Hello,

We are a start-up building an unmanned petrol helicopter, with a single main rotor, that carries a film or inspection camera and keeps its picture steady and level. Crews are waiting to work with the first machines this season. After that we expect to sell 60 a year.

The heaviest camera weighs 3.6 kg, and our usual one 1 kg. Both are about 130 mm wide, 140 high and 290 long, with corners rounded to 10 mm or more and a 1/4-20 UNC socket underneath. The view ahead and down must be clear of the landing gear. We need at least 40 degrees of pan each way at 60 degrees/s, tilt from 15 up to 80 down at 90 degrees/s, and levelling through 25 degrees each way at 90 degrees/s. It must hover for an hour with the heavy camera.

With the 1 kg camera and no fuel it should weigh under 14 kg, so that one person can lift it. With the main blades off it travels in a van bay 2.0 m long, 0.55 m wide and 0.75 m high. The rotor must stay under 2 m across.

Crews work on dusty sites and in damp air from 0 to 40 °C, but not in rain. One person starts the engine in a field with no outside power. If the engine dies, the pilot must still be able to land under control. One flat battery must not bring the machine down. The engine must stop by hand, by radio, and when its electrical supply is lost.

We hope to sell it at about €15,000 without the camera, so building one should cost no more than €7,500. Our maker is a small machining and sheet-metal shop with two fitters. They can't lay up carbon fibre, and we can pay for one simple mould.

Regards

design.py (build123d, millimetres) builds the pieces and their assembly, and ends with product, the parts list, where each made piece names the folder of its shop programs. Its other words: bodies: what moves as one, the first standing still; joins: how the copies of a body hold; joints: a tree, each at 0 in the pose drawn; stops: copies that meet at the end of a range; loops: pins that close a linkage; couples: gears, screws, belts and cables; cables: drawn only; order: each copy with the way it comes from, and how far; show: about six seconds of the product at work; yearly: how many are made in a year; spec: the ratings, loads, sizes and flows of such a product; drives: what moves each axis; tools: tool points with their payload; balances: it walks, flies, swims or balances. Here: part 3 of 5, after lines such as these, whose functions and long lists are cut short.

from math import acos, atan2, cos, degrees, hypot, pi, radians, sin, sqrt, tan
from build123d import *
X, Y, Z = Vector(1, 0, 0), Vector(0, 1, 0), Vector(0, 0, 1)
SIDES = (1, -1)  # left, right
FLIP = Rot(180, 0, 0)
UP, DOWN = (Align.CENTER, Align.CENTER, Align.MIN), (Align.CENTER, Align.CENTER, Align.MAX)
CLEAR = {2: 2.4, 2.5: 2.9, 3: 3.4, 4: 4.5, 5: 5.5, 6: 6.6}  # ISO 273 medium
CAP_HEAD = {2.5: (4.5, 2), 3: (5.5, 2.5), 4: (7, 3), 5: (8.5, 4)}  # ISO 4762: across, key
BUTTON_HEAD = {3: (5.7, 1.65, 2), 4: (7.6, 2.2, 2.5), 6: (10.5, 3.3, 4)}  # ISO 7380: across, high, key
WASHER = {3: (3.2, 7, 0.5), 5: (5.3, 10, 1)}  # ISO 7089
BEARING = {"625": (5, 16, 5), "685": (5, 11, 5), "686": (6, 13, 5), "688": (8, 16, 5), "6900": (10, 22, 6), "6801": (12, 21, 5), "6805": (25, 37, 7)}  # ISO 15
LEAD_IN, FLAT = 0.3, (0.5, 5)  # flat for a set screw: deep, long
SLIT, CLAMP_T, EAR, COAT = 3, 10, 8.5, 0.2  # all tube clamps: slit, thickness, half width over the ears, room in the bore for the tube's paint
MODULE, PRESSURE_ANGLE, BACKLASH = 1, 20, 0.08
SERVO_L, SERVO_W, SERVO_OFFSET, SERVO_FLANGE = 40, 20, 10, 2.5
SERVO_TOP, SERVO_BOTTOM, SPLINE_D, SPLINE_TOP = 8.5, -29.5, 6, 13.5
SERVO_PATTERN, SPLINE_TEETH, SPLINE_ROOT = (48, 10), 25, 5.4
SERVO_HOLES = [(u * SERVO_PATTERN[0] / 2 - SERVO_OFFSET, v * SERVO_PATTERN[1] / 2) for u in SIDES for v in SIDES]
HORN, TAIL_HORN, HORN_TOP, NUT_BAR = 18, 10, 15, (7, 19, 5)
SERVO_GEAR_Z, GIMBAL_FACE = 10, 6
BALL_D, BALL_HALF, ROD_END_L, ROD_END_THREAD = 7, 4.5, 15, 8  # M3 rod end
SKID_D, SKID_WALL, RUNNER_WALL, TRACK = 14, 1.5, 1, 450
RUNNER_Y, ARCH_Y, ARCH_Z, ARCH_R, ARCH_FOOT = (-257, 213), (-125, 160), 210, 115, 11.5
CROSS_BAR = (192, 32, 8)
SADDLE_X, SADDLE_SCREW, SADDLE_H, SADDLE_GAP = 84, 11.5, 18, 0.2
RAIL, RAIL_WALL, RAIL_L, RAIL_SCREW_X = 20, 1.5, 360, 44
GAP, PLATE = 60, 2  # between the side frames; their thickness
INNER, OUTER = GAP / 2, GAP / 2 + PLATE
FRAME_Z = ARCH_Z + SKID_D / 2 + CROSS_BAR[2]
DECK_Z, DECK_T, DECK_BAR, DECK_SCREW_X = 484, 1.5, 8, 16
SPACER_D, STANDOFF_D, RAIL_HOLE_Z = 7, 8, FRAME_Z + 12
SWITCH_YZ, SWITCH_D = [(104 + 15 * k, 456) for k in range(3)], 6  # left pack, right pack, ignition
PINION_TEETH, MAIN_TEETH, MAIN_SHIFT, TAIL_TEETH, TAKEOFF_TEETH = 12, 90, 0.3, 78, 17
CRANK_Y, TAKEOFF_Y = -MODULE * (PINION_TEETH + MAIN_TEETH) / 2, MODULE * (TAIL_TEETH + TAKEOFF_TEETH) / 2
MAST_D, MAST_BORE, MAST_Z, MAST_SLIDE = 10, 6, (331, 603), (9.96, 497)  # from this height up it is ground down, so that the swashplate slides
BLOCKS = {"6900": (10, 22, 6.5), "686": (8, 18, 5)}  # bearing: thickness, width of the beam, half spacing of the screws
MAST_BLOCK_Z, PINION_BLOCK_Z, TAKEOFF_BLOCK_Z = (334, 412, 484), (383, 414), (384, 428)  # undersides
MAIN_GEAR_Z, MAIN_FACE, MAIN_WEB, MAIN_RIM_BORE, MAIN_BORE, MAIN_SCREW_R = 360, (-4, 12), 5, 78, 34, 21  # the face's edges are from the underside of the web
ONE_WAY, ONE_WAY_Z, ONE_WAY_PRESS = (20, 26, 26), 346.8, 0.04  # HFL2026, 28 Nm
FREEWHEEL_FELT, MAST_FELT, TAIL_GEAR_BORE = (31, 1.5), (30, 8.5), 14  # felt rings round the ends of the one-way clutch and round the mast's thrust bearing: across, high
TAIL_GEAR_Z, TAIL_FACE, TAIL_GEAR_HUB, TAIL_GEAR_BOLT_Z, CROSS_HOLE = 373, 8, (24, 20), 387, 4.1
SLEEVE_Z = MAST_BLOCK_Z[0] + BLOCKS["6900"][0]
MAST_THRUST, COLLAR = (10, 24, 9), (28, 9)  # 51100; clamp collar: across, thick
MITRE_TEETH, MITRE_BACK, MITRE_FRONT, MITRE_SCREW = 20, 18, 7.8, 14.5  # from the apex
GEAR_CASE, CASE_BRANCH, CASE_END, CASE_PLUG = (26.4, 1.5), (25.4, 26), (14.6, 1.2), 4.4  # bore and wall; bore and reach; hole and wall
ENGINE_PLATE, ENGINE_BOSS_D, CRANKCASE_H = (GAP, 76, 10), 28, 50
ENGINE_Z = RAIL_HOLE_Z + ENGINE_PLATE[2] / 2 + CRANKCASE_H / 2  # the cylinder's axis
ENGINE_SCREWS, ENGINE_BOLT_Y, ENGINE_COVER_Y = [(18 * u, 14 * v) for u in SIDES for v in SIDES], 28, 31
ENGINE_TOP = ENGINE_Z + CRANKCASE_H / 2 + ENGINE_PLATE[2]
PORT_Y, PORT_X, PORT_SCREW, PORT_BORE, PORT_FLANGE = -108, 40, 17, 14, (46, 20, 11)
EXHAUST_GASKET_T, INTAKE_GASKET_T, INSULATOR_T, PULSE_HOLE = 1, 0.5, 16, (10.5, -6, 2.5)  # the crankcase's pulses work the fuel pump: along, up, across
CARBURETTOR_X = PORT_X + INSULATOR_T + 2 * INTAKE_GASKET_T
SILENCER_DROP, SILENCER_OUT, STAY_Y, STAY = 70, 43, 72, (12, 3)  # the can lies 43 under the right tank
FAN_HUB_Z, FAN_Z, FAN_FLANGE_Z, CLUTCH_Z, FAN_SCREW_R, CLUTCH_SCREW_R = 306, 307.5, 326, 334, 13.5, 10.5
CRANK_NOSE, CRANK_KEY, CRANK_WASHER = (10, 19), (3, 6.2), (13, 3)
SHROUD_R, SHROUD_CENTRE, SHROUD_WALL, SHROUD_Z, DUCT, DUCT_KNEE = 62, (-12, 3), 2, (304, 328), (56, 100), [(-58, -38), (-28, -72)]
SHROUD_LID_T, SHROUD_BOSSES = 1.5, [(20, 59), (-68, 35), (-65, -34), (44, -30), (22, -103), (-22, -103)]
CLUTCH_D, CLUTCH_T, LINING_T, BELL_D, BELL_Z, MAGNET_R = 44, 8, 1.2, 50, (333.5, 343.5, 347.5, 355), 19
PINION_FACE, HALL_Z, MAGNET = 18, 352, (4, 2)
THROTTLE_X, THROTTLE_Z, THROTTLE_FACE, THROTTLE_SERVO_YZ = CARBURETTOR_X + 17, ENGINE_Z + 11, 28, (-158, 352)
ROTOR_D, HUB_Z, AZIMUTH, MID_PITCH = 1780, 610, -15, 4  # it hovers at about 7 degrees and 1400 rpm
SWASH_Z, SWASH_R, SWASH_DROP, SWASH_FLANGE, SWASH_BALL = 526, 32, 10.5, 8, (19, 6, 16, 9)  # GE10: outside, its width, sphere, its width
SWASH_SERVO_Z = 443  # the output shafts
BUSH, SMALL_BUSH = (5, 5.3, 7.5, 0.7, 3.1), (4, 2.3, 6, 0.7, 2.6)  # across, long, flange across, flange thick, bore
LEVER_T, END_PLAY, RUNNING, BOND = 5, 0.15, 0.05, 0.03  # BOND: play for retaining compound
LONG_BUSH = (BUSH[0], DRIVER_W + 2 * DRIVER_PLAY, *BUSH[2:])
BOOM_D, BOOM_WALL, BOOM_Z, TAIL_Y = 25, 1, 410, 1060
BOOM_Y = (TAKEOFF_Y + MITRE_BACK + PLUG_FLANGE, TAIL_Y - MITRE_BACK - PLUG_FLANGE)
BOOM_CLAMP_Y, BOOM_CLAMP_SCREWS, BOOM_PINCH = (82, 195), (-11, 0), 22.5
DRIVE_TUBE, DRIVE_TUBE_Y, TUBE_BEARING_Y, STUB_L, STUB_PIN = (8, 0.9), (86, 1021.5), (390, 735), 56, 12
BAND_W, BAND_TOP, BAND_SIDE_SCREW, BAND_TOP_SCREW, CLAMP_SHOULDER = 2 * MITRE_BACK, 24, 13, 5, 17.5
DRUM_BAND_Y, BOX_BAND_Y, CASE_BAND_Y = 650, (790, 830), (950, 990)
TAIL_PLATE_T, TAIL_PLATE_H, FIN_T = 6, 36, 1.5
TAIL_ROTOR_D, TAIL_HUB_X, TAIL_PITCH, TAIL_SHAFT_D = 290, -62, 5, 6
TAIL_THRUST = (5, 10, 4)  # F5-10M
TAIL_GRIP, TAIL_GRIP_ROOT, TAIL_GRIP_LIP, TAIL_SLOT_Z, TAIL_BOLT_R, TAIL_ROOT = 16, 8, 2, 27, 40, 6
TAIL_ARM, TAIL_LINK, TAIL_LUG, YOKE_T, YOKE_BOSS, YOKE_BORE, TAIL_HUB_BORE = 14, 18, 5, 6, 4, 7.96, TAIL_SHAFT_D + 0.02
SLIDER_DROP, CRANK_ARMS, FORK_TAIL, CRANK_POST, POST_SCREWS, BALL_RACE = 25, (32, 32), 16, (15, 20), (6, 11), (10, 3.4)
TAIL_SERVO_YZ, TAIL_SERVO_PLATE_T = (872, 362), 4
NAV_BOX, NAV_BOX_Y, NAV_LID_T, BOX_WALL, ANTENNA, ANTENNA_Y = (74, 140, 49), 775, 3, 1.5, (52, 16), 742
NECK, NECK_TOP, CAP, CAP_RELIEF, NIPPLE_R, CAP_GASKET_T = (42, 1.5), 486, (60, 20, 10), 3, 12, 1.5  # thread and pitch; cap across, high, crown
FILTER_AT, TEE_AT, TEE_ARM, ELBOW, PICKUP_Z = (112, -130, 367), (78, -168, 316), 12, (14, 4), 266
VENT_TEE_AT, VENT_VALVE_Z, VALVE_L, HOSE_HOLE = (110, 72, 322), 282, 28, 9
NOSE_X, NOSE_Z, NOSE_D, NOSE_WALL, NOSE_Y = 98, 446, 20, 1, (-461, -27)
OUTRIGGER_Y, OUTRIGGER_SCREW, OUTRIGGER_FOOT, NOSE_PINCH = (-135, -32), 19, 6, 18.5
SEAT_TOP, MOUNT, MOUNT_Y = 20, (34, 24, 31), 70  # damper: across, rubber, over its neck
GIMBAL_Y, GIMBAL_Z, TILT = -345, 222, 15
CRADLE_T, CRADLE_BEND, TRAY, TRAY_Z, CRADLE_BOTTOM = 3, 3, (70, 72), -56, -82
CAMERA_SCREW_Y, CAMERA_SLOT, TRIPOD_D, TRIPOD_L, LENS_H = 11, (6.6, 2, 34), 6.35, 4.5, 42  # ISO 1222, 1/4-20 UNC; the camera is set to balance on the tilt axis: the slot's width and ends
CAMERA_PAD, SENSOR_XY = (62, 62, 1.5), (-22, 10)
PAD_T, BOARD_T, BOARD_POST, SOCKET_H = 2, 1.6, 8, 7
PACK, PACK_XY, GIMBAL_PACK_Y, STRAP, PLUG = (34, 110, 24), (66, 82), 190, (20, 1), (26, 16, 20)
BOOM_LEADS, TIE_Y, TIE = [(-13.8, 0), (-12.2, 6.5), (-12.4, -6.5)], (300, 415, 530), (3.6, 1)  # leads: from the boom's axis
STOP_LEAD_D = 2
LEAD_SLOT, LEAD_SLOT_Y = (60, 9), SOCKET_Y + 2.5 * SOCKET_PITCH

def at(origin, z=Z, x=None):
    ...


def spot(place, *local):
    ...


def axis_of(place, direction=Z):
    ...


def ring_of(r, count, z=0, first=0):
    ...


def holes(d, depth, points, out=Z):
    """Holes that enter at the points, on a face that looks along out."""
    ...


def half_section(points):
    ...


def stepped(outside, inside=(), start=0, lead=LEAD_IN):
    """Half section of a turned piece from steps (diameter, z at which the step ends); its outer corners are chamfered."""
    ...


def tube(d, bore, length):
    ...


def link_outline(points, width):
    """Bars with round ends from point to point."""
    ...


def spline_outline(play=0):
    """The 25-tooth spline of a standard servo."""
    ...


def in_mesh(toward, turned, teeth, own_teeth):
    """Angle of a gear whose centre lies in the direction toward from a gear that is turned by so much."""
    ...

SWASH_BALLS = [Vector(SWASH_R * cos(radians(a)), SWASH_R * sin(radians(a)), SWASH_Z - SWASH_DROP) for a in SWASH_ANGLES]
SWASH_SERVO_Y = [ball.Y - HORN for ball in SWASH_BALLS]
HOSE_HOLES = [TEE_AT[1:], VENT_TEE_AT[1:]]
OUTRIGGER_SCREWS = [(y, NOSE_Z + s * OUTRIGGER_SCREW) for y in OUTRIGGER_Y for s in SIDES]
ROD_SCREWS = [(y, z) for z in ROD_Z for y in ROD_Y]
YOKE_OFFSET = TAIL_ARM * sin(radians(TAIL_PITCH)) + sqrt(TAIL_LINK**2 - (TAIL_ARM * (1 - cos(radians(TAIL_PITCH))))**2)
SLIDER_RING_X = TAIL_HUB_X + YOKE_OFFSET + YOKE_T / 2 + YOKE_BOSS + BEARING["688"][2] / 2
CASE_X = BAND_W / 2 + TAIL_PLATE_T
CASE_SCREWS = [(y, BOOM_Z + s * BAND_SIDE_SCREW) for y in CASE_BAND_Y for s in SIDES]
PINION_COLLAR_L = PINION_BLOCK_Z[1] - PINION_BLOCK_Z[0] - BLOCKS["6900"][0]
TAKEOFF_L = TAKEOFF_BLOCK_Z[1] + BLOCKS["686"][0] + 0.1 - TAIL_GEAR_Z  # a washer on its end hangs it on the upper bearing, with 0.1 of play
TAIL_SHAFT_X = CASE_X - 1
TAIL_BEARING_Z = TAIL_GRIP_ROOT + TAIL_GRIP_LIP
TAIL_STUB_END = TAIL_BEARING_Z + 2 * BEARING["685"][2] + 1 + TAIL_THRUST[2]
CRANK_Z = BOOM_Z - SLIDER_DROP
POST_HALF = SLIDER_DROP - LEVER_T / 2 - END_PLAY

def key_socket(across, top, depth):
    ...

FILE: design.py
def make_cap_screw(d, length):
    across, key = CAP_HEAD[d]
    with BuildPart() as part:
        revolve(half_section([(0, -length), (0.38 * d, -length), (d / 2, 0.12 * d - length), (d / 2, 0), (across / 2, 0), (across / 2, 0.9 * d), (0.45 * across, d), (0, d)]), Axis.Z)
        key_socket(key, d, 0.55 * d)
    return part.part


def make_button_screw(d, length):
    across, high, key = BUTTON_HEAD[d]
    with BuildPart() as part:
        revolve(half_section([(0, -length), (0.38 * d, -length), (d / 2, 0.12 * d - length), (d / 2, 0), (across / 2, 0), (across / 2, 0.15 * high), (0.4 * across, 0.6 * high), (0.22 * across, high), (0, high)]), Axis.Z)
        key_socket(key, high, 0.6 * high)
    return part.part


def make_set_screw(d, length):
    with BuildPart() as part:
        revolve(half_section([(0, -length), (0.38 * d, -length), (d / 2, 0.12 * d - length), (d / 2, 0), (0, 0)]), Axis.Z)
        key_socket(d / 2, 0, d / 2)
    return part.part


def make_tapping_screw():
    with BuildPart() as part:
        revolve(half_section([(0, -9.5), (0.3, -9.5), (1.45, -7.2), (1.45, 0), (2.75, 0), (2.75, 1.4), (1.8, 2.4), (0, 2.4)]), Axis.Z)
        with Locations((0, 0, 2.4), Pos(0, 0, 2.4) * Rot(0, 0, 90)):
            Box(3, 0.6, 1.3, align=DOWN, mode=Mode.SUBTRACT)
    return part.part


def make_nut(d, across, hexagon, high):
    with BuildPart() as part:
        with BuildSketch():
            RegularPolygon(across / 2, 6, major_radius=False)
        extrude(amount=hexagon)
        Cylinder(0.47 * across, high, align=UP)
        holes(d, high, [(0, 0, high)])
    return part.part


def make_washer(bore, across, thick):
    return tube(across, bore, thick)


def make_pin(d, length, align=UP):
    with BuildPart() as part:
        Cylinder(d / 2, length, align=align)
        chamfer(part.edges().filter_by(GeomType.CIRCLE), 0.1 * d)
    return part.part


def make_bearing_ring(size, ring):
    bore, outside, wide = BEARING[size]
    between = bore + 0.315 * (outside - bore)
    with BuildPart() as part:
        revolve(stepped([(between, wide)], [(bore, wide)], lead=0.2) if ring == "inner" else stepped([(outside, wide)], [(between + 0.2, wide)]), Axis.Z)
    return part.part


def make_thrust_ring(size, ring):
    """The housing washer stands on z = 0; the shaft washer, drawn with the cage, lies on it."""
    bore, outside, high = size
    with BuildPart() as part:
        if ring == "housing":
            revolve(stepped([(outside, 0.3 * high)], [(bore + 0.4, 0.3 * high)]), Axis.Z)
        else:
            revolve(stepped([(outside - 2, 0.7 * high), (outside - 0.3, high)], [(bore + 1, 0.7 * high), (bore, high)], start=0.3 * high, lead=0), Axis.Z)
    return part.part


def make_one_way_clutch():
    return tube(ONE_WAY[1], ONE_WAY[0], ONE_WAY[2])


def make_standoff():
    return tube(4.2, 3, 8)


def make_swash_ball():
    with BuildPart() as part:
        Sphere(SWASH_BALL[2] / 2)
        Cylinder(SWASH_BALL[2], SWASH_BALL[3], mode=Mode.INTERSECT)
        Cylinder(MAST_D / 2, SWASH_BALL[2], mode=Mode.SUBTRACT)
    return part.part


def make_swash_race():
    with BuildPart() as part:
        revolve(stepped([(SWASH_BALL[0], SWASH_BALL[1] / 2)], start=-SWASH_BALL[1] / 2), Axis.Z)
        Sphere(SWASH_BALL[2] / 2 + 0.04, mode=Mode.SUBTRACT)
    return part.part


def make_link_ball():
    with BuildPart() as part:
        Sphere(BALL_D / 2)
        Cylinder(2.2, 2 * BALL_HALF)
        Cylinder(1.55, 2 * BALL_HALF, mode=Mode.SUBTRACT)
    return part.part


def make_slider_race():
    with BuildPart() as part:
        revolve(stepped([(BALL_RACE[0], BALL_RACE[1] / 2)], start=-BALL_RACE[1] / 2), Axis.Z)
        Sphere(BALL_D / 2 + 0.04, mode=Mode.SUBTRACT)
    return part.part


def make_rod_end():
    """The ball's centre is the origin, and the shank lies on x."""
    with BuildPart() as part:
        with BuildSketch():
            Circle(BALL_D / 2 + 1.7)
            Rectangle(ROD_END_L - 4, 5, align=(Align.MIN, Align.CENTER))
        extrude(amount=1.7, both=True)
        with Locations(at((ROD_END_L, 0, 0), X)):
            Cylinder(2.75, ROD_END_THREAD, align=DOWN)
        Sphere(BALL_D / 2 + 0.04, mode=Mode.SUBTRACT)
        holes(3, ROD_END_THREAD, [(ROD_END_L, 0, 0)], X)
    return part.part


def make_mitre_gear():
    """The apex is the origin, and the hub lies on +z."""
    pitch, slant = MODULE * MITRE_TEETH / 2, sqrt(0.5)
    inner = MITRE_FRONT / (pitch + 1.25 * MODULE * slant)
    on_cone = lambda high, side, size=1: Vector(pitch + high * slant, side, pitch - high * slant) * size
    gap = [(-1.25, -0.42), (-1.25, 0.42), (-0.6, 0.62), (0, 0.86), (0.6, 1.17), (1.3, 1.62), (1.3, -1.62), (0.6, -1.17), (0, -0.86), (-0.6, -0.62)]
    flat = lambda p: (p.X, p.Z)
    with BuildPart() as part:
        revolve(half_section([(TAIL_SHAFT_D / 2, MITRE_FRONT), flat(on_cone(-1.25, 0, inner)), flat(on_cone(1, 0, inner)), flat(on_cone(1, 0)), flat(on_cone(-2.1, 0)),
                              (7, on_cone(-2.1, 0).Z), (7, MITRE_BACK - 0.5), (4, MITRE_BACK - 0.5), (4, MITRE_BACK), (TAIL_SHAFT_D / 2, MITRE_BACK)]), Axis.Z)
        cutter = Solid.make_loft([Wire.make_polygon([on_cone(high, side, size) for high, side in gap]) for size in (inner - 0.05, 1.05)], ruled=True)
        add([cutter.rotate(Axis.Z, 360 * (k + 0.5) / MITRE_TEETH) for k in range(MITRE_TEETH)], mode=Mode.SUBTRACT)
        holes(3, 7, [(7, 0, MITRE_SCREW)], X)
    return part.part


def make_servo_case():
    with BuildPart() as part:
        with BuildSketch(Plane.XY.offset(SERVO_BOTTOM)):
            with Locations((-SERVO_OFFSET, 0)):
                RectangleRounded(SERVO_L, SERVO_W, 2)
        extrude(amount=SERVO_TOP - SERVO_BOTTOM)
        with Locations((-SERVO_OFFSET, 0)):
            Box(SERVO_PATTERN[0] + 7, SERVO_W - 1, SERVO_FLANGE, align=DOWN)
        Cylinder(6, SERVO_TOP + 0.8, align=UP)
        holes(CLEAR[3], SERVO_FLANGE, SERVO_HOLES)
        holes(SPLINE_D + 0.1, 8, [(0, 0, SERVO_TOP + 0.8)])
    return part.part


def make_servo_output():
    with BuildPart() as part:
        with Locations((0, 0, SPLINE_TOP)):
            Cylinder(SPLINE_D / 2, SPLINE_TOP - SERVO_TOP + 7.15, align=DOWN)  # 25-tooth spline
        holes(3, 8, [(0, 0, SPLINE_TOP)])
    return part.part


def make_gimbal_servo_output():
    with BuildPart() as part:
        add(make_servo_output())
        with BuildSketch(Plane.XY.offset(SPLINE_TOP)):
            Circle(SPLINE_D)
            Polygon(*spline_outline(), align=None, mode=Mode.SUBTRACT)
        extrude(amount=SERVO_TOP - SPLINE_TOP + 1, mode=Mode.SUBTRACT)
    return part.part


def make_servo_arm(reach):
    with BuildPart() as part:
        with BuildSketch(Plane.XY.offset(SPLINE_TOP)):
            link_outline([(0, 0), (reach, 0)], 7)
        extrude(amount=-3)
        with Locations((0, 0, HORN_TOP)):
            Cylinder(5, HORN_TOP - SERVO_GEAR_Z, align=DOWN)
        holes(SPLINE_D, SPLINE_TOP - SERVO_GEAR_Z, [(0, 0, SERVO_GEAR_Z)], -Z)
        holes(3.2, HORN_TOP, [(0, 0, HORN_TOP)])
        holes(3, 3, [(reach, 0, SPLINE_TOP)])
    return part.part


def make_engine():
    """The crank is the z axis, and the cylinder points to -y."""
    half, port = CRANKCASE_H / 2, PORT_Y - CRANK_Y
    with BuildPart() as part:
        with BuildSketch():
            RectangleRounded(48, 64, 10)
        extrude(amount=half, both=True)
        Cylinder(ENGINE_BOSS_D / 2 - 0.05, CRANKCASE_H + 18)
        with Locations(at((0, 0, 0), -Y, X)):
            for d, length in ((42, 95), (26, 102), (16, 108), (11, 116)):  # barrel, head, spark plug
                Cylinder(d / 2, length, align=UP)
        with Locations((0, -122, 0)):
            Box(14, 14, 22)  # plug cap
        with BuildSketch(*[Plane.XZ.offset(41 + 6 * k) for k in range(10)]):
            RectangleRounded(56, 56, 10)
        extrude(amount=1.6)
        with BuildSketch(*[Plane.YZ.offset(x) for x in (-PORT_X, PORT_X - PORT_FLANGE[2])]):
            with Locations((port, 0)):
                SlotOverall(*PORT_FLANGE[:2])
        extrude(amount=PORT_FLANGE[2])
        with Locations(at((0, port, 0), X, Y)):
            Cylinder(PORT_BORE / 2 + 2, 2 * PORT_X)
            with Locations(PULSE_HOLE[:2]):
                Cylinder(PULSE_HOLE[2], PORT_X, align=UP)
        holes(PULSE_HOLE[2], 22, [(PORT_X, port + PULSE_HOLE[0], PULSE_HOLE[1])], X)
        with Locations((0, 40, 0)):
            Box(32, 22, 28)  # magneto coil
        Cylinder(6.03, 2 * CRANKCASE_H, mode=Mode.SUBTRACT)
        for s in SIDES:
            holes(5, 14, [(*p, s * half) for p in ENGINE_SCREWS], s * Z)
            holes(5, PORT_FLANGE[2], [(s * PORT_X, port + v * PORT_SCREW, 0) for v in SIDES], s * X)
            holes(PORT_BORE, 22, [(s * PORT_X, port, 0)], s * X)
    return part.part


def make_crankshaft():
    shoulder = FAN_HUB_Z - ENGINE_Z
    with BuildPart() as part:
        revolve(stepped([(12, shoulder), (CRANK_NOSE[0] - 0.02, shoulder + CRANK_NOSE[1])], start=-CRANKCASE_H / 2 - 15), Axis.Z)
        with Locations((0, 0, shoulder + 3)):
            Box(CRANK_KEY[1] - 0.2, CRANK_KEY[0] - 0.04, 13, align=(Align.MIN, Align.CENTER, Align.MIN))
        holes(6, 16, [(0, 0, shoulder + CRANK_NOSE[1])])
    return part.part


def make_starter():
    """Hangs under the lower engine plate, whose underside is z = 0."""
    with BuildPart() as part:
        with BuildSketch():
            RectangleRounded(50, ENGINE_PLATE[1], 12)
        extrude(amount=-9)
        with Locations((0, 0, -9)):
            Cylinder(42, 26, align=DOWN)
        fillet(part.edges().group_by(Axis.Z)[0], 8)
        with Locations(at((0, 0, -22), X, Y)):
            Cylinder(5, 56, align=UP)
        with Locations(at((58, 0, -22), Y)):
            Cylinder(7, 50)  # the handle pulls out to the left, between the arches
        holes(12.2, 7, [(0, 0, 0)])
        holes(CLEAR[4], 35, [(0, s * ENGINE_COVER_Y, 0) for s in SIDES])
        holes(8.5, 27, [(0, s * ENGINE_COVER_Y, -35) for s in SIDES], -Z)
    return part.part


THROTTLE_AXIS = (THROTTLE_Z - ENGINE_Z, THROTTLE_X - CARBURETTOR_X)
AIR_SPIGOT, AIR_FILTER = (22, 30, 42), (36, 26)  # across, from, to; across, long


def port_flange():
    with BuildSketch() as flange:
        SlotOverall(*PORT_FLANGE[:2])
    extrude(flange.sketch, amount=5)
    holes(CLEAR[5], 5, [(s * PORT_SCREW, 0, 5) for s in SIDES])


def make_carburettor():
    with BuildPart() as part:
        port_flange()
        with Locations((0, 0, 5)):
            Box(22, 34, 25, align=UP)
        with Locations((0, 0, AIR_SPIGOT[1])):
            Cylinder(AIR_SPIGOT[0] / 2 - 0.1, AIR_SPIGOT[2] - AIR_SPIGOT[1], align=UP)
        with Locations(at((0, *THROTTLE_AXIS), -X)):
            Cylinder(4, THROTTLE_FACE - 5, align=UP)
        with Locations(at((0, -11, THROTTLE_AXIS[1]), -X)):
            Cylinder(2, 19, align=UP)  # fuel inlet
        holes(PORT_BORE, AIR_SPIGOT[2], [(0, 0, 0)], -Z)
        holes(PULSE_HOLE[2], 4, [(*PULSE_HOLE[:2], 0)], -Z)
        holes(4.06, THROTTLE_FACE + 11, [(11, *THROTTLE_AXIS)], X)
    return part.part


def make_air_filter():
    across, long = AIR_FILTER
    with BuildPart() as part:
        revolve(stepped([(AIR_SPIGOT[0] + 5, 8), (across, long)], [(AIR_SPIGOT[0] - 0.8, long - 6), (0, long)], lead=1), Axis.Z)
    return part.part


def make_throttle_lever():
    """z = 0 is the lever's outer face, and the spindle runs to -z."""
    with BuildPart() as part:
        with BuildSketch():
            link_outline([(0, 0), (HORN, 0)], 7)
        extrude(amount=-3.9)
        Cylinder(2, THROTTLE_FACE + 11, align=DOWN)
        holes(3, 3.9, [(HORN, 0, 0)])
    return part.part


def make_silencer():
    """z = 0 is its flange; y points down, and the can lies aft along x."""
    drop, out, boss = SILENCER_DROP, SILENCER_OUT, (STAY_Y - PORT_Y, ENGINE_Z - FRAME_Z - RAIL_WALL, SILENCER_OUT)
    can, outlet = at((6, drop, out), X, Y), at((180, drop, out), X + Y)
    with BuildPart() as part:
        port_flange()
        with Locations(at(boss, Y)):
            Cylinder(5, drop - boss[1], align=UP)
        holes(4, 8, [boss], -Y)
        for wall, mode in ((0, Mode.ADD), (1.5, Mode.SUBTRACT)):
            with Locations((0, wall - 10, 5 + wall)):
                Box(20 - 2 * wall, 40 - 2 * wall, 48 - 2 * wall, align=(Align.CENTER, Align.MIN, Align.MIN), mode=mode)
            with Locations(at((0, 18, out), (26, drop - 18, 0))):
                Cylinder(8 - wall, hypot(26, drop - 18), align=UP, mode=mode)
            add(can * revolve(half_section([(0, wall), (17, wall), (22 - wall, 5), (22 - wall, 185), (12, 200 - wall), (0, 200 - wall)]), Axis.Z, mode=Mode.PRIVATE), mode=mode)
            with Locations(outlet):
                Cylinder(8 - wall, 42, align=UP, mode=mode)
        holes(PORT_BORE, 8, [(0, 0, 0)], -Z)
    return part.part


def make_case_plug():
    with BuildPart() as part:
        revolve(stepped([(CASE_PLUG + 0.4, 0), (CASE_PLUG + 2, 1.5)], start=-2.5), Axis.Z)
    return part.part


def make_pan_nut():
    with BuildPart() as part:
        revolve(stepped([(21, 5), (18, 7.6)], [(12, 7.6)]), Axis.Z)
        with PolarLocations(10.5, 4):
            Box(3, 3, 5, align=UP, mode=Mode.SUBTRACT)
    return part.part


def make_hall_sensor():
    with BuildPart() as part:
        Box(10, 6, 15, align=UP)
        holes(3, 8, [(0, 0, 0)], -Z)
    return part.part


def make_tube_plug(d, wall):
    with BuildPart() as part:
        revolve(stepped([(d - 2 * wall + 0.6, 0), (d, 3)], start=-10, lead=0.8), Axis.Z)
    return part.part


def make_damper():
    across, rubber, high = MOUNT
    with BuildPart() as part:
        revolve(half_section([(0, -7), (2, -7), (2, 0), (across / 2, 0), (across / 2, 3), (across / 2 - 2, 4), (across / 2 - 2, 7), (across / 2 - 0.5, 9), (across / 2 - 0.5, rubber - 5),
                              (across / 2 - 4, rubber), (5, rubber), (5, high), (0, high)]), Axis.Z)
        holes(4, 10, [(0, 0, high)])
    return part.part

def make_nipple():
    with BuildPart() as part:
        revolve(stepped([(4, -CAP[2] - 1), (5, 0), (8, 3), (4, 14)], [(2.4, 14)], start=-CAP[2] - 9), Axis.Z)
    return part.part


def make_filler_cap():
    with BuildPart() as part:
        revolve(stepped([(7, 12)], [(3.6, 10), (0, 12)], lead=0.6), Axis.Z)
    return part.part


def make_elbow():
    """The barb points along x."""
    with BuildPart() as part:
        revolve(stepped([(4, -CAP[2] - 1), (5, 0), (8, 7)], start=-CAP[2] - 9), Axis.Z)
        with Locations(at((0, 0, ELBOW[1]), X)):
            Cylinder(2, ELBOW[0], align=UP)
        holes(2.4, CAP[2] + 10 + ELBOW[1], [(0, 0, -CAP[2] - 9)], -Z)
        holes(2.4, ELBOW[0], [(ELBOW[0], 0, ELBOW[1])], X)
    return part.part


def make_fuel_tee():
    with BuildPart() as part:
        for d, mode in ((5, Mode.ADD), (2.4, Mode.SUBTRACT)):
            Cylinder(d / 2, 2 * TEE_ARM, rotation=(0, 90, 0), mode=mode)
            Cylinder(d / 2 - 0.1, TEE_ARM, align=DOWN, mode=mode)
    return part.part


def make_pickup_weight():
    with BuildPart() as part:
        revolve(stepped([(10, 12), (4, 20)], [(2.4, 20)], lead=0.6), Axis.Z)
    return part.part


def make_fuel_filter():
    with BuildPart() as part:
        revolve(stepped([(4, -16), (16, 16), (4, 24)], [(2.4, 24)], start=-24, lead=0), Axis.Z)
        fillet(part.edges().filter_by(GeomType.CIRCLE).filter_by(lambda e: e.radius > 7), 3)
    return part.part


def make_vent_valve():
    with BuildPart() as part:
        revolve(stepped([(4, -7), (10, 7), (4, VALVE_L / 2)], [(2.4, VALVE_L / 2)], start=-VALVE_L / 2), Axis.Z)
    return part.part


def make_hose_grommet():
    """z = 0 is the inner face of the frame."""
    with BuildPart() as part:
        revolve(stepped([(HOSE_HOLE + 2, 0), (HOSE_HOLE, PLATE), (HOSE_HOLE + 2, PLATE + 1.2)], [(5.2, PLATE + 1.2)], start=-1.2), Axis.Z)
    return part.part


def make_switch():
    """z = 0 lies on the back of the panel."""
    with BuildPart() as part:
        Box(13, 8, 10, align=DOWN)
        Box(10, 0.8, 15, align=DOWN)
        Cylinder(SWITCH_D / 2, 8, align=UP)
        Cylinder(1.5, 15, align=UP)
    return part.part


def make_case(size, corner=3):
    """A bought unit in a plain case."""
    with BuildPart() as part:
        Box(*size, align=UP)
        fillet(part.edges().filter_by(Axis.Z), corner)
        chamfer(part.edges().group_by(Axis.Z)[-1], min(corner / 3, size[2] / 4))
    return part.part


def make_pack_plug():
    with BuildPart() as part:
        Box(*PLUG, align=UP)
        fillet(part.edges().filter_by(Axis.Y), 4)
    return part.part


def make_strap(width, high):
    """Goes round a pack and the deck under it; z = 0 is the deck's top."""
    with BuildPart() as part:
        with BuildSketch(Plane.XZ):
            with Locations((0, (high + PAD_T - DECK_T) / 2)):
                RectangleRounded(width + 2 * STRAP[1], high + PAD_T + DECK_T + 2 * STRAP[1], STRAP[1])
                Rectangle(width, high + PAD_T + DECK_T, mode=Mode.SUBTRACT)
        extrude(amount=STRAP[0] / 2, both=True)
    return part.part


def make_cable_tie():
    """Goes round the boom and its leads."""
    wide, thick = TIE
    x, z = BOOM_LEADS[1]
    with BuildPart() as part:
        with BuildSketch():
            for grow, mode in ((thick, Mode.ADD), (0, Mode.SUBTRACT)):
                Circle(BOOM_D / 2 + grow, mode=mode)
                with Locations((x + 4, 0)):
                    RectangleRounded(14 + 2 * grow, 2 * (z + 2.5 + grow), 3 + grow, mode=mode)
            with Locations((0, -BOOM_D / 2 - thick / 2)):
                Rectangle(5, 4, align=(Align.CENTER, Align.MAX))
        extrude(amount=wide / 2, both=True)
    return part.part


def make_lead_tie():
    """Goes at 45 degrees round the crossing of a tank standoff and the stop lead, which lies toward +x"""
    wide, thick = TIE
    with BuildPart() as part:
        with BuildSketch():
            for grow, mode in ((thick, Mode.ADD), (0, Mode.SUBTRACT)):
                with Locations((STOP_LEAD_D / 2, 0)):
                    RectangleRounded(STANDOFF_D + STOP_LEAD_D + 2 * grow, STANDOFF_D * sqrt(2) + wide + 2 * grow, STANDOFF_D / 2 + grow, mode=mode)
            with Locations((-STANDOFF_D / 2 - thick / 2, 0)):
                Rectangle(4, 5, align=(Align.MAX, Align.CENTER))
        extrude(amount=wide / 2, both=True)
    return part.part


def make_grommet():
    """z = 0 is the underside of the deck."""
    with BuildPart() as part:
        for grow, low, high, mode in ((0, 0, DECK_T, Mode.ADD), (0.8, -1, 0, Mode.ADD), (0.8, DECK_T, DECK_T + 1, Mode.ADD), (-1.5, -1, DECK_T + 1, Mode.SUBTRACT)):
            with BuildSketch(Plane.XY.offset(low)):
                SlotOverall(*(size + 2 * grow for size in LEAD_SLOT), rotation=90)
            extrude(amount=high - low, mode=mode)
    return part.part


def make_antenna():
    with BuildPart() as part:
        Cylinder(ANTENNA[0] / 2, ANTENNA[1], align=UP)
        fillet(part.edges().group_by(Axis.Z)[-1], 7)
    return part.part


def blade_section(x, front, back, half_thick):
    """A section at x with a blunt trailing edge of 0.8; half_thick(u) is its half thickness at the share u of the chord."""
    shares = [(1 - cos(pi * k / 12)) / 2 for k in range(13)]
    upper = [Vector(x, -front + (front + back) * u, max(half_thick(u), 0.4 * (u > 0.5))) for u in shares]
    points = upper[::-1] + [Vector(p.X, p.Y, -p.Z) for p in upper[1:]]
    return Face(Wire([Edge.make_spline(points, parameters=list(range(len(points)))), Edge.make_line(points[-1], points[0])]))


def make_blade(length, root, cuff, chord, thick, bolt, stations):
    """x runs from the bolt to the tip, and the leading edge is on -y; a symmetric NACA section"""
    heel, neck, full, tip = stations
    naca = lambda t: lambda u: 5 * t * (0.2969 * sqrt(u) - 0.126 * u - 0.3516 * u**2 + 0.2843 * u**3 - 0.1015 * u**4)
    oval = lambda u: root * 2 * sqrt(max(u * (1 - u), 0))
    with BuildPart() as part:
        loft([blade_section(heel, cuff, cuff, oval), blade_section(neck, cuff, cuff, oval), blade_section(full, cuff, chord - cuff, naca(thick)),
              blade_section(length - tip, cuff, chord - cuff, naca(thick)), blade_section(length, cuff - tip / 2, chord - cuff, naca(0.7 * thick))], ruled=True)
        Box(4 * length, 4 * chord, root, mode=Mode.INTERSECT)
        holes(bolt, root, [(0, 0, root / 2)])
    return part.part


def make_camera():
    """A camcorder; the origin is its tripod socket, and the lens looks to -y."""
    ahead = lambda d: Plane((0, -d, LENS_H), X, -Y)
    with BuildPart() as part:
        with Locations((0, 24, 0)):
            Box(84, 160, 90, align=UP)
        fillet(part.edges().filter_by(lambda e: e.center().Z > 1), 12)
        with Locations(ahead(44).location):
            for d, length in ((78, 42), (72, 70), (76, 62), (66, 88)):  # zoom and focus rings
                Cylinder(d / 2, length, align=UP)
        for mode, rows in ((Mode.ADD, [(128, 92, 62, 14), (144, 120, 72, 9), (167, 124, 72, 7)]), (Mode.SUBTRACT, [(134, 74, 48, 10), (146, 108, 60, 5), (167, 114, 62, 3)])):  # the hood
            for d, *size in rows:
                with BuildSketch(ahead(d)):
                    RectangleRounded(*size)
            loft(ruled=True, mode=mode)
        with BuildSketch(Plane.YZ) as handle:
            Polygon((-94, 76), (-62, 76), (-50, 118), (38, 118), (50, 82), (88, 82), (88, 116), (60, 138), (-94, 138), align=None)
            fillet(handle.vertices(), 6)
        extrude(amount=14, both=True)
        for centre, size, corner in (((0, -104, 130), (84, 56, 22), 9), ((0, -102, 106), (62, 48, 30), 10), ((0, 92, 106), (40, 44, 34), 9), ((46, 6, 52), (16, 84, 56), 5), ((-48, 26, 42), (36, 100, 64), 15)):
            block = Box(*size, mode=Mode.PRIVATE)  # microphone, its socket box, viewfinder, screen, grip
            add(Pos(centre) * block.fillet(corner, block.edges()))
        holes(TRIPOD_D, 5.5, [(0, 0, 0)], -Z)
    return part.part


CAMERA_SCREW_L = CRADLE_T + CAMERA_PAD[2] + TRIPOD_L


def make_camera_screw():
    with BuildPart() as part:
        revolve(stepped([(TRIPOD_D, 0), (18, 4)], start=-CAMERA_SCREW_L), Axis.Z)
        with Locations((0, 0, 4)):
            Box(18, 1.6, 2, align=DOWN, mode=Mode.SUBTRACT)
    return part.part


# ---- The layout, in the order of assembly. Screws that go into metal without a locknut are set with thread locker.
PLACES, BODIES, JOINS, JOINTS, LOOPS = {}, {"frame": []}, [], [], []


def copy_of(piece, place, body="frame"):
    PLACES.setdefault(piece, []).append(place)
    BODIES.setdefault(body, []).append(name := f"{piece}-{len(PLACES[piece])}")
    return name


def join(kind, first, *others):
    JOINS.extend([first, other, kind] for other in others)


def joint(name, kind, on, moves, place, span=None, **more):
    """A joint on the z axis of place."""
    JOINTS.append({"name": name, "type": kind, "on": on, "moves": moves, "at": list(place.position), "axis": list(axis_of(place)), **({"range": span} if span else {}), **more})


def loop(first, second, place, **more):
    LOOPS.append({"between": [first, second], "at": list(place.position), "axis": list(axis_of(place)), **more})


class Stage:
    """What is put together in one place. A piece comes in from its own +z unless another way is given."""

    def __init__(self, name=None):
        self.name, self.steps = name, []

    def step(self, copies, way, travel=60):
        self.steps.append({"put": copies, "from": list(way), "travel": travel})
        return copies

    def put(self, piece, place, body="frame", way=None, travel=60):
        return self.step([copy_of(piece, place, body)], way or axis_of(place), travel)[0]

    def put_all(self, piece, places, body="frame", way=None, travel=40):
        return self.step([copy_of(piece, place, body) for place in places], way or axis_of(places[0]), travel)

    def screws(self, piece, points, out, body="frame", travel=None):
        return self.put_all(piece, [at(p, out) for p in points], body, out, travel or float(piece.split("x")[-1]) + 2)

    def screws_on(self, piece, place, points, out=Z, body="frame"):
        return self.screws(piece, [spot(place, *p) for p in points], axis_of(place, out), body)

    def unit(self, parts, way, travel=40):
        """The parts (piece, place, body) of one bought unit."""
        return self.step([copy_of(*part) for part in parts], way, travel)

    def bearing(self, size, place, inner_body, outer_body, shaft=None, housing=None, way=None, travel=40):
        inner, outer = self.unit([(f"{size} inner", place, inner_body), (f"{size} outer", place, outer_body)], way or axis_of(place), travel)
        JOINS.extend([ring, seat_of_it, kind] for ring, seat_of_it, kind in ((inner, shaft, "press"), (outer, housing, "glue")) if seat_of_it)
        return inner, outer

    def fit(self, stage, way=None, travel=150, **how):
        self.steps += [{"group": stage.name, "steps": stage.steps}, {"put": ["@" + stage.name], **(how or {"from": list(way), "travel": travel})}]


def fit_servo(stage, kind, name, place, turn, on="frame", way=None):
    """A servo with its output; gives the output's place."""
    stage.unit([(kind, place, on), (kind + " output", turn, name)], way or axis_of(place, -Z), 45)
    return turn


def bolt_servo(stage, place, body="frame", sheet=PLATE, under=False):
    """Four screws through the flange and the sheet into two nut bars. under: the sheet lies under the flange."""
    face = place * Pos(0, 0, -SERVO_FLANGE) * FLIP if under else place
    stage.put_all("Nut bar", [face * Pos(u * SERVO_PATTERN[0] / 2 - SERVO_OFFSET, 0, sheet) for u in SIDES], body, travel=12)
    stage.screws_on("Screw M3x10", face, [(*p, -SERVO_FLANGE) for p in SERVO_HOLES], -Z, body)


def fit_arm(stage, place, body, piece="Servo arm", reach=HORN):
    """The servo's arm; gives the place of the ball on it."""
    join("press", stage.put(piece, place, body, travel=10), BODIES[body][0])
    stage.screws_on("Screw M3x8", place, [(0, 0, HORN_TOP)], body=body)
    return place * Pos(reach, 0, SPLINE_TOP + BALL_HALF)


def rod_end(stage, ball, toward, ball_body, body, piece="Rod end"):
    along = (toward - ball.position).normalized()
    eye = at(ball.position, axis_of(ball) - along * axis_of(ball).dot(along), along)
    return stage.unit([(piece, eye, body), (piece + " ball", ball, ball_body)], -along, 12)


ROD_LENGTHS = {}


def ball_link(name, rod, start, start_body, end, end_body):
    """A threaded rod with a rod end on each end, as a stage of its own."""
    stage, along = Stage(name), end.position - start.position
    length = ROD_LENGTHS.setdefault(rod, int(along.length - 2 * (ROD_END_L - ROD_END_THREAD) - 1.2))
    stage.put(rod, at(start.position + along.normalized() * ((along.length + length) / 2), along), name)
    rod_end(stage, start, end.position, start_body, name)
    rod_end(stage, end, start.position, end_body, name)
    joint(name, "ball", start_body, name, at(start.position, along), {"tilt": [-45, 45], "lean": [-45, 45], "turn": [-10, 10]})
    loop(name, end_body, end, type="ball")
    return stage


def ball_screw(stage, ball, body, length=12):
    stage.screws_on(f"Screw M3x{length}", ball, [(0, 0, BALL_HALF)], body=body)


BUSHES = {"Pivot bush": (BUSH, "Screw M3x12"), "Long bush": (LONG_BUSH, "Screw M3x16"), "Link bush": (SMALL_BUSH, "Screw M2.5x8")}


def bushed(stage, place, body, piece="Pivot bush"):
    """A flanged bush that stands on z = 0, with its screw."""
    size, screw = BUSHES[piece]
    stage.put(piece, place, body, travel=size[1] + 1)
    stage.screws_on(screw, place, [(0, 0, size[1] + size[3])], body=body)


def pinch_screw(stage, place, screw, *held):
    stage.screws_on("Screw M3x16", place, [(EAR, screw, CLAMP_T / 2)], X)
    join("clamp", *held)


def side_screws(stage, s, piece, points, x=OUTER):
    stage.screws(piece, [(s * x, y, z) for y, z in points], s * X, travel=90)


ROTOR = Rot(0, 0, AZIMUTH)
CRANK = Pos(0, CRANK_Y) * Rot(0, 0, in_mesh(-90, AZIMUTH, MAIN_TEETH, PINION_TEETH))
SWASH_LINK_BALLS = [at(ball, (ball.X, ball.Y, 0)) for ball in SWASH_BALLS]
SWASH_NAMES = ("left servo", "right servo", "front servo")
GIMBAL = Pos(0, GIMBAL_Y, GIMBAL_Z)
TILTED = GIMBAL * Rot(TILT, 0, 0)
RING = TILTED * at((0, 0, 0), -Y, X)
TAIL = at((TAIL_HUB_X, TAIL_Y, BOOM_Z), -X, Y)
TUBE_X = X.rotate(Axis.Y, 180 / MITRE_TEETH)  # the drive tube's pins and flats, half a tooth round


def skids(stage):
    runners = stage.put_all("Runner", [at((s * TRACK / 2, RUNNER_Y[0], SKID_D / 2), Y) for s in SIDES], way=Z)
    arches = stage.put_all("Arch", [Pos(0, y) for y in ARCH_Y])
    for arch in arches:
        join("weld", arch, *runners)  # TIG, in a jig
    for y, out in zip(RUNNER_Y, (-Y, Y)):
        for plug, runner in zip(stage.put_all("Runner plug", [at((s * TRACK / 2, y, SKID_D / 2), out) for s in SIDES]), runners):
            join("press", plug, runner)
    under = FRAME_Z - CROSS_BAR[2]
    stage.put_all("Cross bar", [Pos(0, y, under) for y in ARCH_Y])
    for y, arch in zip(ARCH_Y, arches):
        join("clamp", arch, *stage.put_all("Saddle", [at((s * SADDLE_X - CLAMP_T / 2, y, under), X, Y) for s in SIDES], way=-Z))
    stage.screws("Screw M3x25", [(s * SADDLE_X, y + v * SADDLE_SCREW, under - SADDLE_H) for y in ARCH_Y for s in SIDES for v in SIDES], -Z)


def outrigger_place(s, y):
    return at((s * NOSE_X, y - s * CLAMP_T / 2, NOSE_Z), s * Y, Z)


def side(s):
    """A side frame with all that is screwed to it from inside."""
    stage, inward = Stage("left side" if s > 0 else "right side"), -s * X
    stage.put("Side frame", at((INNER if s > 0 else -OUTER, 0, 0), X, Y))
    stage.put_all("Hose grommet", [at((s * INNER, y, z), s * X) for y, z in HOSE_HOLES], travel=10)
    stage.put("Outrigger", outrigger_place(s, OUTRIGGER_Y[1]), way=s * X)
    side_screws(stage, s, "Screw M4x14", OUTRIGGER_SCREWS[2:], OUTER + OUTRIGGER_FOOT)
    stage.put_all("Locknut M4", [at((s * INNER, y, z), inward) for y, z in OUTRIGGER_SCREWS[2:]], travel=10)
    stage.put_all("Tank standoff", [at((s * OUTER, y, z), s * X) for y, z in ROD_SCREWS])
    stage.screws("Screw M4x10", [(s * INNER, y, z) for y, z in ROD_SCREWS], inward)
    for k in (0, 2) if s > 0 else (1,):
        name, shaft = SWASH_NAMES[k], (s * OUTER, SWASH_SERVO_Y[k], SWASH_SERVO_Z)
        output = fit_servo(stage, "Servo", name, place := at(shaft, inward, -Z), at(shaft, inward, Y))
        bolt_servo(stage, place)
        joint(name, "hinge", "frame", name, at(shaft, X), [-27, 27])  # up is positive; full collective with full cyclic on top
        ball = fit_arm(stage, output, name)
        stage.fit(ball_link(name + " link", "Swash rod", ball, name, SWASH_LINK_BALLS[k], "swash lower"), inward, 20)
        ball_screw(stage, ball, name)
    if s > 0:
        shaft = (OUTER + SERVO_FLANGE, *THROTTLE_SERVO_YZ)
        output = fit_servo(stage, "Servo", "throttle", place := at(shaft, X, -Y), at(shaft, X, Y), way=X)
        bolt_servo(stage, place, under=True)
        joint("throttle", "hinge", "frame", "throttle", output, [-37.5, 37.5])
        fit_arm(stage, output, "throttle")
        stage.put_all("Switch", [at((INNER, y, z), X, Z) for y, z in SWITCH_YZ], way=-X)
        stage.put_all("Nut M6x0.75", [at((OUTER, y, z), X, Z) for y, z in SWITCH_YZ])
    else:
        stage.put("Hall sensor", at((-INNER, CRANK_Y, HALL_Z), X, Y))
        side_screws(stage, s, "Screw M3x8", [(CRANK_Y, HALL_Z)])
    return stage


BLOCK_COPIES = {}


def block_with_bearing(name, size, place, body):
    stage, thick = Stage(name), BLOCKS[size][0]
    block = BLOCK_COPIES[name] = stage.put("Large block" if size == "6900" else "Small block", place, "pan" if body == "tilt" else "frame")
    inner, _ = stage.bearing(size, place * Pos(0, 0, thick - BEARING[size][2]), body, "pan" if body == "tilt" else "frame", housing=block)
    return stage, inner


def cross_bolt(stage, across, z):
    stage.screws_on("Screw M4x30", ROTOR, [(0, across / 2, z)], Y, "rotor")
    stage.put("Locknut M4", ROTOR * at((0, -across / 2, z), -Y, X), "rotor", travel=10)


def mast():
    stage = Stage("mast")
    shaft = stage.put("Mast", ROTOR * Pos(0, 0, MAST_Z[0]), "rotor")
    gear, gears = Stage("main gear"), Stage("gears")
    hub = gear.put("Gear hub", ROTOR * Pos(0, 0, ONE_WAY_Z), "rotor")
    join("press", hub, one_way := gear.put("One-way clutch", Pos(0, 0, ONE_WAY_Z), "rotor"))
    for z, way in ((ONE_WAY_Z, -Z), (TAIL_GEAR_Z - FREEWHEEL_FELT[1], Z)):
        join("glue", hub, gear.put("Freewheel felt", Pos(0, 0, z), "rotor", way))
    gear.put("Main gear", ROTOR * Pos(0, 0, MAIN_GEAR_Z), "rotor")
    gear.screws_on("Screw M3x10", ROTOR, ring_of(MAIN_SCREW_R, 4, MAIN_GEAR_Z + MAIN_WEB, 45), body="rotor")
    join("press", one_way, gears.put("Freewheel sleeve", ROTOR * Pos(0, 0, SLEEVE_Z), "rotor"))
    gears.fit(gear, Z, 60)
    gears.put("Tail gear", ROTOR * Pos(0, 0, TAIL_GEAR_Z), "rotor")
    stage.fit(gears, -Z, 70)
    cross_bolt(stage, TAIL_GEAR_HUB[0], TAIL_GEAR_BOLT_Z)
    collar = Pos(0, 0, MAST_BLOCK_Z[1] - MAST_THRUST[2] - COLLAR[1])
    join("clamp", stage.put("Mast collar", collar, "rotor", travel=220), shaft)
    stage.screws_on("Screw M3x14", collar, [(5.5, 9, COLLAR[1] / 2)], X, "rotor")
    thrust = Pos(0, 0, MAST_BLOCK_Z[1]) * FLIP
    stage.unit([("51100 housing washer", thrust, "frame"), ("51100 shaft washer", thrust, "rotor")], Z, 220)
    felt = stage.put("Mast felt", thrust, way=Z, travel=220)
    for k, z in enumerate(MAST_BLOCK_Z):
        block, inner = block_with_bearing(f"mast block {k + 1}", "6900", Pos(0, 0, z), "rotor")
        stage.fit(block, Z if k else -Z, 200)
        join("press", inner, shaft)
    join("glue", felt, BLOCK_COPIES["mast block 2"])
    joint("rotor", "hinge", "frame", "rotor", at((0, 0, MAST_BLOCK_Z[2]), -Z))  # clockwise from above
    return stage


def clutch_stack():
    """The pinion with its bell and its three bearings, which are pressed on at the bench; gives the stage and the pilot bearing's outer ring."""
    stage, bell = Stage("clutch stack"), Stage("bell")
    pinion = stage.put("Pinion", CRANK * Pos(0, 0, BELL_Z[3]), "bell")
    low, low_inner = block_with_bearing("lower pinion block", "6900", Pos(0, CRANK_Y, PINION_BLOCK_Z[0]), "bell")
    stage.fit(low, Z, 40)
    collar = CRANK * Pos(0, 0, PINION_BLOCK_Z[0] + BLOCKS["6900"][0])
    stage.put("Pinion collar", collar, "bell")
    for s in SIDES:
        stage.screws_on("Set screw M4x5", collar, [(s * 10, 0, PINION_COLLAR_L / 2)], s * X, "bell")
    high, high_inner = block_with_bearing("upper pinion block", "6900", Pos(0, CRANK_Y, PINION_BLOCK_Z[1] + BLOCKS["6900"][0]) * FLIP, "bell")
    stage.fit(high, Z, 40)
    drum = bell.put("Bell", CRANK * Pos(0, 0, BELL_Z[0]), "bell")
    join("glue", drum, bell.put("Lining", CRANK * Pos(0, 0, BELL_Z[0] + 1), "bell", -Z), *bell.put_all("Magnet", [CRANK * Pos(p) for p in ring_of(MAGNET_R, 2, BELL_Z[2] - 2)], "bell"))
    stage.fit(bell, -Z, 30)
    pilot, race = stage.bearing("685", CRANK * Pos(0, 0, CLUTCH_Z + CLUTCH_T - BEARING["685"][2]), "bell", "crank", way=-Z)
    join("press", pinion, pilot, low_inner, high_inner)
    return stage, race


def engine():
    stage, centre = Stage("engine"), Pos(0, CRANK_Y, ENGINE_Z)
    _, crankshaft = stage.unit([("Engine", centre, "frame"), ("Crankshaft", CRANK * Pos(0, 0, ENGINE_Z), "crank")], Z)
    for place in (centre * Pos(0, 0, CRANKCASE_H / 2), centre * FLIP * Pos(0, 0, CRANKCASE_H / 2)):
        stage.put("Engine plate", place)
        stage.screws_on("Screw M5x16", place, [(*p, ENGINE_PLATE[2] - 5.5) for p in ENGINE_SCREWS])
    top = Pos(0, CRANK_Y, ENGINE_TOP)
    stage.put("Shroud", top)
    stage.screws_on("Button screw M4x8", top, [(0, s * ENGINE_COVER_Y, SHROUD_Z[0] - ENGINE_TOP) for s in SIDES])
    fan = Stage("fan")
    fan.put("Fan hub", CRANK * Pos(0, 0, FAN_HUB_Z), "crank")
    fan.put("Fan", CRANK * Pos(0, 0, FAN_Z), "crank", -Z)
    fan.screws_on("Screw M3x10", CRANK, ring_of(FAN_SCREW_R, 4, FAN_FLANGE_Z - 3, 45), -Z, "crank")
    stage.fit(fan, Z, 40)
    stage.put("Crank washer", CRANK * Pos(0, 0, FAN_FLANGE_Z), "crank")
    stage.screws_on("Button screw M6x16", CRANK, [(0, 0, FAN_FLANGE_Z + CRANK_WASHER[1])], body="crank")
    stage.put("Shroud lid", lid := Pos(0, CRANK_Y, SHROUD_Z[1]))
    stage.screws_on("Tapping screw 2.9x9.5", lid, [(*p, SHROUD_LID_T) for p in SHROUD_BOSSES])
    clutch = stage.put("Clutch", CRANK * Pos(0, 0, CLUTCH_Z), "crank")
    stage.screws_on("Screw M4x10", CRANK, ring_of(CLUTCH_SCREW_R, 2, CLUTCH_Z + CLUTCH_T - 4.2), body="crank")
    stack, pilot_race = clutch_stack()
    stage.fit(stack, Z, 30)
    join("glue", pilot_race, clutch)  # it slides in by hand, in retaining compound
    joint("crank", "hinge", "frame", "crank", centre)
    joint("bell", "hinge", "frame", "bell", Pos(0, CRANK_Y, PINION_BLOCK_Z[1]))
    return stage


def mitre_screw(stage, place, body):
    stage.screws("Set screw M3x4", [spot(place, TAIL_SHAFT_D / 2 - FLAT[0] + 4, 0, MITRE_SCREW)], axis_of(place, X), body, 16)


def cased_mitre(name, place, body):
    """A gear case with the gear of its cross shaft, which goes in through the branch; gives the stage and the case."""
    stage = Stage(name)
    case = stage.put("Gear case", place)
    stage.steps.append({"put": [copy_of("Mitre gear", place, body)], "path": [list(axis_of(place, (0, 0, -12))), list(axis_of(place, (0, -45, 0)))]})
    return stage, case


def close_case(stage, place, body, case):
    """The gear is screwed to its flat, and the case is packed with grease and plugged."""
    mitre_screw(stage, place, body)
    join("press", case, stage.put("Case plug", place * at((GEAR_CASE[0] / 2 + GEAR_CASE[1], 0, MITRE_SCREW), X), travel=10))


def takeoff():
    stage, place, apex = Stage("take-off"), Pos(0, TAKEOFF_Y, TAIL_GEAR_Z), at((0, TAKEOFF_Y, BOOM_Z), -Z, X)
    shaft = stage.put("Take-off shaft", place, "take-off")
    gear, case = cased_mitre("front gear case", apex, "take-off")
    for k, z in enumerate(TAKEOFF_BLOCK_Z):
        block, inner = block_with_bearing(f"take-off block {k + 1}", "686", Pos(0, TAKEOFF_Y, z), "take-off")
        stage.fit(block, Z, 60)
        join("press", inner, shaft)
        join("glue", case, BLOCK_COPIES[block.name])  # liquid gasket
        if not k:
            stage.fit(gear, Z, 60)
            close_case(stage, apex, "take-off", case)
    stage.put("Washer M3", end := place * Pos(0, 0, TAKEOFF_L), "take-off")
    stage.screws_on("Screw M3x6", end, [(0, 0, WASHER[3][2])], body="take-off")
    joint("take-off", "hinge", "frame", "take-off", Pos(0, TAKEOFF_Y, TAKEOFF_BLOCK_Z[0]))
    return stage


BANDS = {}


def band_place(y):
    """The clamps in the frame and the drum's band have their ears up."""
    return at((0, y + CLAMP_T / 2, BOOM_Z), -Y, X) if y <= DRUM_BAND_Y else at((0, y - CLAMP_T / 2, BOOM_Z), Y, X)


def pinch_on_boom(stage, y):
    pinch_screw(stage, band_place(y), BOOM_PINCH, BANDS[y], "Boom-1")


def drive_tube():
    stage = Stage("drive tube")
    shaft = stage.put("Drive tube", at((0, DRIVE_TUBE_Y[0], BOOM_Z), Y, TUBE_X), "drive tube")
    for y, out, pin_y in ((TAKEOFF_Y + MITRE_FRONT, -Y, DRIVE_TUBE_Y[0] + STUB_PIN), (TAIL_Y - MITRE_FRONT, Y, DRIVE_TUBE_Y[1] - STUB_PIN)):
        join("glue", shaft, stub := stage.put("Drive stub", at((0, y, BOOM_Z), -out, TUBE_X), "drive tube", out))
        join("glue", stub, stage.put("Pin 2x8", at(Vector(0, pin_y, BOOM_Z) - TUBE_X * DRIVE_TUBE[0] / 2, TUBE_X), "drive tube", travel=10))
    for y in TUBE_BEARING_Y:
        inner, outer = stage.bearing("688", at((0, y, BOOM_Z), Y), "drive tube", "frame", travel=700)
        join("glue", inner, shaft)
        join("glue", outer, stage.put("Tube damper", at((0, y, BOOM_Z), Y), travel=700))
    joint("drive tube", "hinge", "frame", "drive tube", at((0, BOOM_Y[0], BOOM_Z), Y))
    return stage


def tail_rotor():
    stage = Stage("tail rotor")
    hub = stage.put("Tail hub", TAIL * at((0, 0, 0), X, Z), "tail rotor")
    for k in (0, 1):
        name, place = f"tail grip {k + 1}", TAIL * Rot(0, 0, 180 * k) * at((0, 0, 0), X, -Z) * Rot(0, 0, -TAIL_PITCH)
        grip = stage.put("Tail grip", place, name)
        for n in (0, 1):
            stage.bearing("685", place * Pos(0, 0, TAIL_BEARING_Z + n * BEARING["685"][2]), "tail rotor", name, hub, grip)
        thrust = place * Pos(0, 0, TAIL_STUB_END - TAIL_THRUST[2])
        stage.put("Tail shim", thrust * Pos(0, 0, -1), name)
        stage.unit([("F5-10 housing washer", thrust, name), ("F5-10 shaft washer", thrust, "tail rotor")], axis_of(place))
        stage.put("Washer M3", place * Pos(0, 0, TAIL_STUB_END), "tail rotor")
        stage.screws_on("Screw M3x6", place, [(0, 0, TAIL_STUB_END + WASHER[3][2])], body="tail rotor")
        join("glue", grip, stage.put("Tail grip seal", place * Pos(0, 0, TAIL_STUB_END + WASHER[3][2] + 0.1), name))
        joint(name, "hinge", "tail rotor", name, place * Pos(0, 0, TAIL_BEARING_Z) * FLIP, [-20, 20])
    return stage


def tail_slider():
    stage, yoke = Stage("tail slider"), TAIL * Pos(0, 0, -YOKE_OFFSET)
    foot = yoke * Pos(0, 0, -YOKE_T / 2 - YOKE_BOSS - BEARING["688"][2])
    sleeve = stage.put("Slider sleeve", foot, "tail slider")
    ring_place = at((SLIDER_RING_X, TAIL_Y, BOOM_Z), -X, -Z)
    ring = stage.put("Slider ring", ring_place, "slider ring")
    stage.bearing("688", foot, "tail slider", "slider ring", sleeve, ring)
    join("press", sleeve, stage.put("Pitch yoke", yoke, "tail slider"))
    joint("tail slider", "slide", "tail rotor", "tail slider", yoke, [-4.7, 4.8])
    joint("slider ring", "hinge", "tail slider", "slider ring", ring_place)
    return stage


def tail(stage):
    """The tail case on the boom's two last bands, with the tail rotor and its pitch control."""
    centre, inners = Vector(0, TAIL_Y, BOOM_Z), []
    gear, case = cased_mitre("tail gear case", apex := at(centre, -X, Z), "tail rotor")
    stage.fit(gear, Y, 40)
    for s in (-1, 1):
        plate, place = Stage(f"tail plate {s}"), at(centre + s * CASE_X * X, -s * X, Y)
        join("glue", case, cheek := plate.put("Tail plate", place))  # liquid gasket
        inners.append(plate.bearing("686", place * Pos(0, 0, TAIL_PLATE_T - BEARING["686"][2]), "tail rotor", "frame", housing=cheek)[0])
        stage.fit(plate, s * X, 70)
        if s < 0:
            side_screws(stage, s, "Screw M3x14", [(CASE_BAND_Y[1], BOOM_Z)], CASE_X)  # the peg
            side_screws(stage, s, "Screw M3x12", CASE_SCREWS, CASE_X)
            for y in CASE_BAND_Y:
                pinch_on_boom(stage, y)
            shaft = stage.put("Tail shaft", at(centre + TAIL_SHAFT_X * X, -X, Z), "tail rotor", X, 120)
            stage.put("Tail spacer", at(centre + MITRE_BACK * X, -X), "tail rotor", X)
    stage.put("Fin", at((CASE_X, 0, 0), X, Y))
    side_screws(stage, 1, "Screw M3x14", CASE_SCREWS, CASE_X + FIN_T)
    close_case(stage, apex, "tail rotor", case)
    join("press", shaft, *inners)
    joint("tail rotor", "hinge", "frame", "tail rotor", at(centre, -X))
    pivot = Vector(SLIDER_RING_X, TAIL_Y - CRANK_ARMS[0], CRANK_Z)
    stage.put("Crank post", Pos(-CASE_X, pivot.Y, BOOM_Z), way=-X)
    side_screws(stage, -1, "Screw M3x20", [(pivot.Y + s * POST_SCREWS[0], BOOM_Z + s * POST_SCREWS[1]) for s in SIDES], CASE_X + CRANK_POST[0])
    stage.fit(tail_slider(), -X, 50)
    crank, ball = Stage("bellcrank"), at((SLIDER_RING_X, TAIL_Y, CRANK_Z), -Z)
    join("glue", crank.put("Bellcrank", Pos(pivot), "bellcrank"), crank.unit([("Slider ball", ball, "slider ring"), ("Slider race", ball, "bellcrank")], Z)[1])
    stage.fit(crank, -Z, 20)
    ball_screw(stage, ball, "slider ring", 14)
    loop("slider ring", "bellcrank", ball, type="ball")
    stage.put("Fork spacer", Pos(pivot + (0, -FORK_TAIL, LEVER_T / 2)), "bellcrank", -X)
    stage.screws("Screw M3x12", [pivot + (0, -FORK_TAIL, -LEVER_T / 2)], -Z, "bellcrank")
    stage.put("Fork arm", fork := Pos(pivot.X, pivot.Y, BOOM_Z + SLIDER_DROP - LEVER_T / 2), "bellcrank")
    stage.screws_on("Screw M3x12", fork, [(0, -FORK_TAIL, LEVER_T)], body="bellcrank")
    for s in SIDES:
        bushed(stage, at((pivot.X, pivot.Y, BOOM_Z + s * POST_HALF), s * Z), "frame")
    bushed(stage, Pos(SLIDER_RING_X, TAIL_Y, BOOM_Z + SLIDER_DROP - BALL_HALF), "slider ring", "Long bush")
    joint("bellcrank", "hinge", "frame", "bellcrank", Pos(pivot), [-8.5, 8.5])
    stage.fit(tail_rotor(), -X, 30)
    for s in SIDES:
        stage.screws_on("Set screw M3x4", TAIL, [(0, s * (TAIL_SHAFT_D / 2 + 4) + FLAT[0] * (s < 0), 0)], s * Y, "tail rotor")
    for k in (0, 1):
        half, name = TAIL * Rot(0, 0, 180 * k), f"tail link {k + 1}"
        on_yoke, on_grip = spot(half, TAIL_GRIP_ROOT, TAIL_ARM, -YOKE_OFFSET), spot(half * Rot(-TAIL_PITCH, 0, 0), TAIL_GRIP_ROOT, TAIL_ARM, 0)
        inward = axis_of(half, -X)
        stage.put("Tail link", at(on_yoke + inward * END_PLAY, inward, on_grip - on_yoke), name, travel=20)
        bushed(stage, at(on_yoke, inward), "tail slider", "Link bush")
        bushed(stage, at(on_grip, inward), f"tail grip {k + 1}", "Link bush")
        joint(name, "hinge", "tail slider", name, at(on_yoke, inward), [-4, 4])
        loop(name, f"tail grip {k + 1}", at(on_grip, inward))
    face = BAND_W / 2 + TAIL_SERVO_PLATE_T
    stage.put("Tail servo plate", at((-face, 0, 0), X, Y), way=-X)
    side_screws(stage, -1, "Screw M3x10", [(BOX_BAND_Y[1], BOOM_Z + s * BAND_SIDE_SCREW) for s in SIDES], face)
    shaft = (-face, *TAIL_SERVO_YZ)
    output = fit_servo(stage, "Tail servo", "tail servo", place := at(shaft, X, Y), at(shaft, X, Z))
    stage.screws_on("Screw M3x6", place, [(*p, -SERVO_FLANGE) for p in SERVO_HOLES], -Z)
    joint("tail pitch", "hinge", "frame", "tail servo", output, [-27, 27])
    ball, far = fit_arm(stage, output, "tail servo", "Tail servo arm", TAIL_HORN), at(pivot + (CRANK_ARMS[1], 0, -LEVER_T / 2 - BALL_HALF), -Z)
    stage.fit(ball_link("tail rod", "Tail rod", ball, "tail servo", far, "bellcrank"), (1, 0, -1), 30)
    ball_screw(stage, ball, "tail servo")
    ball_screw(stage, far, "bellcrank", 14)
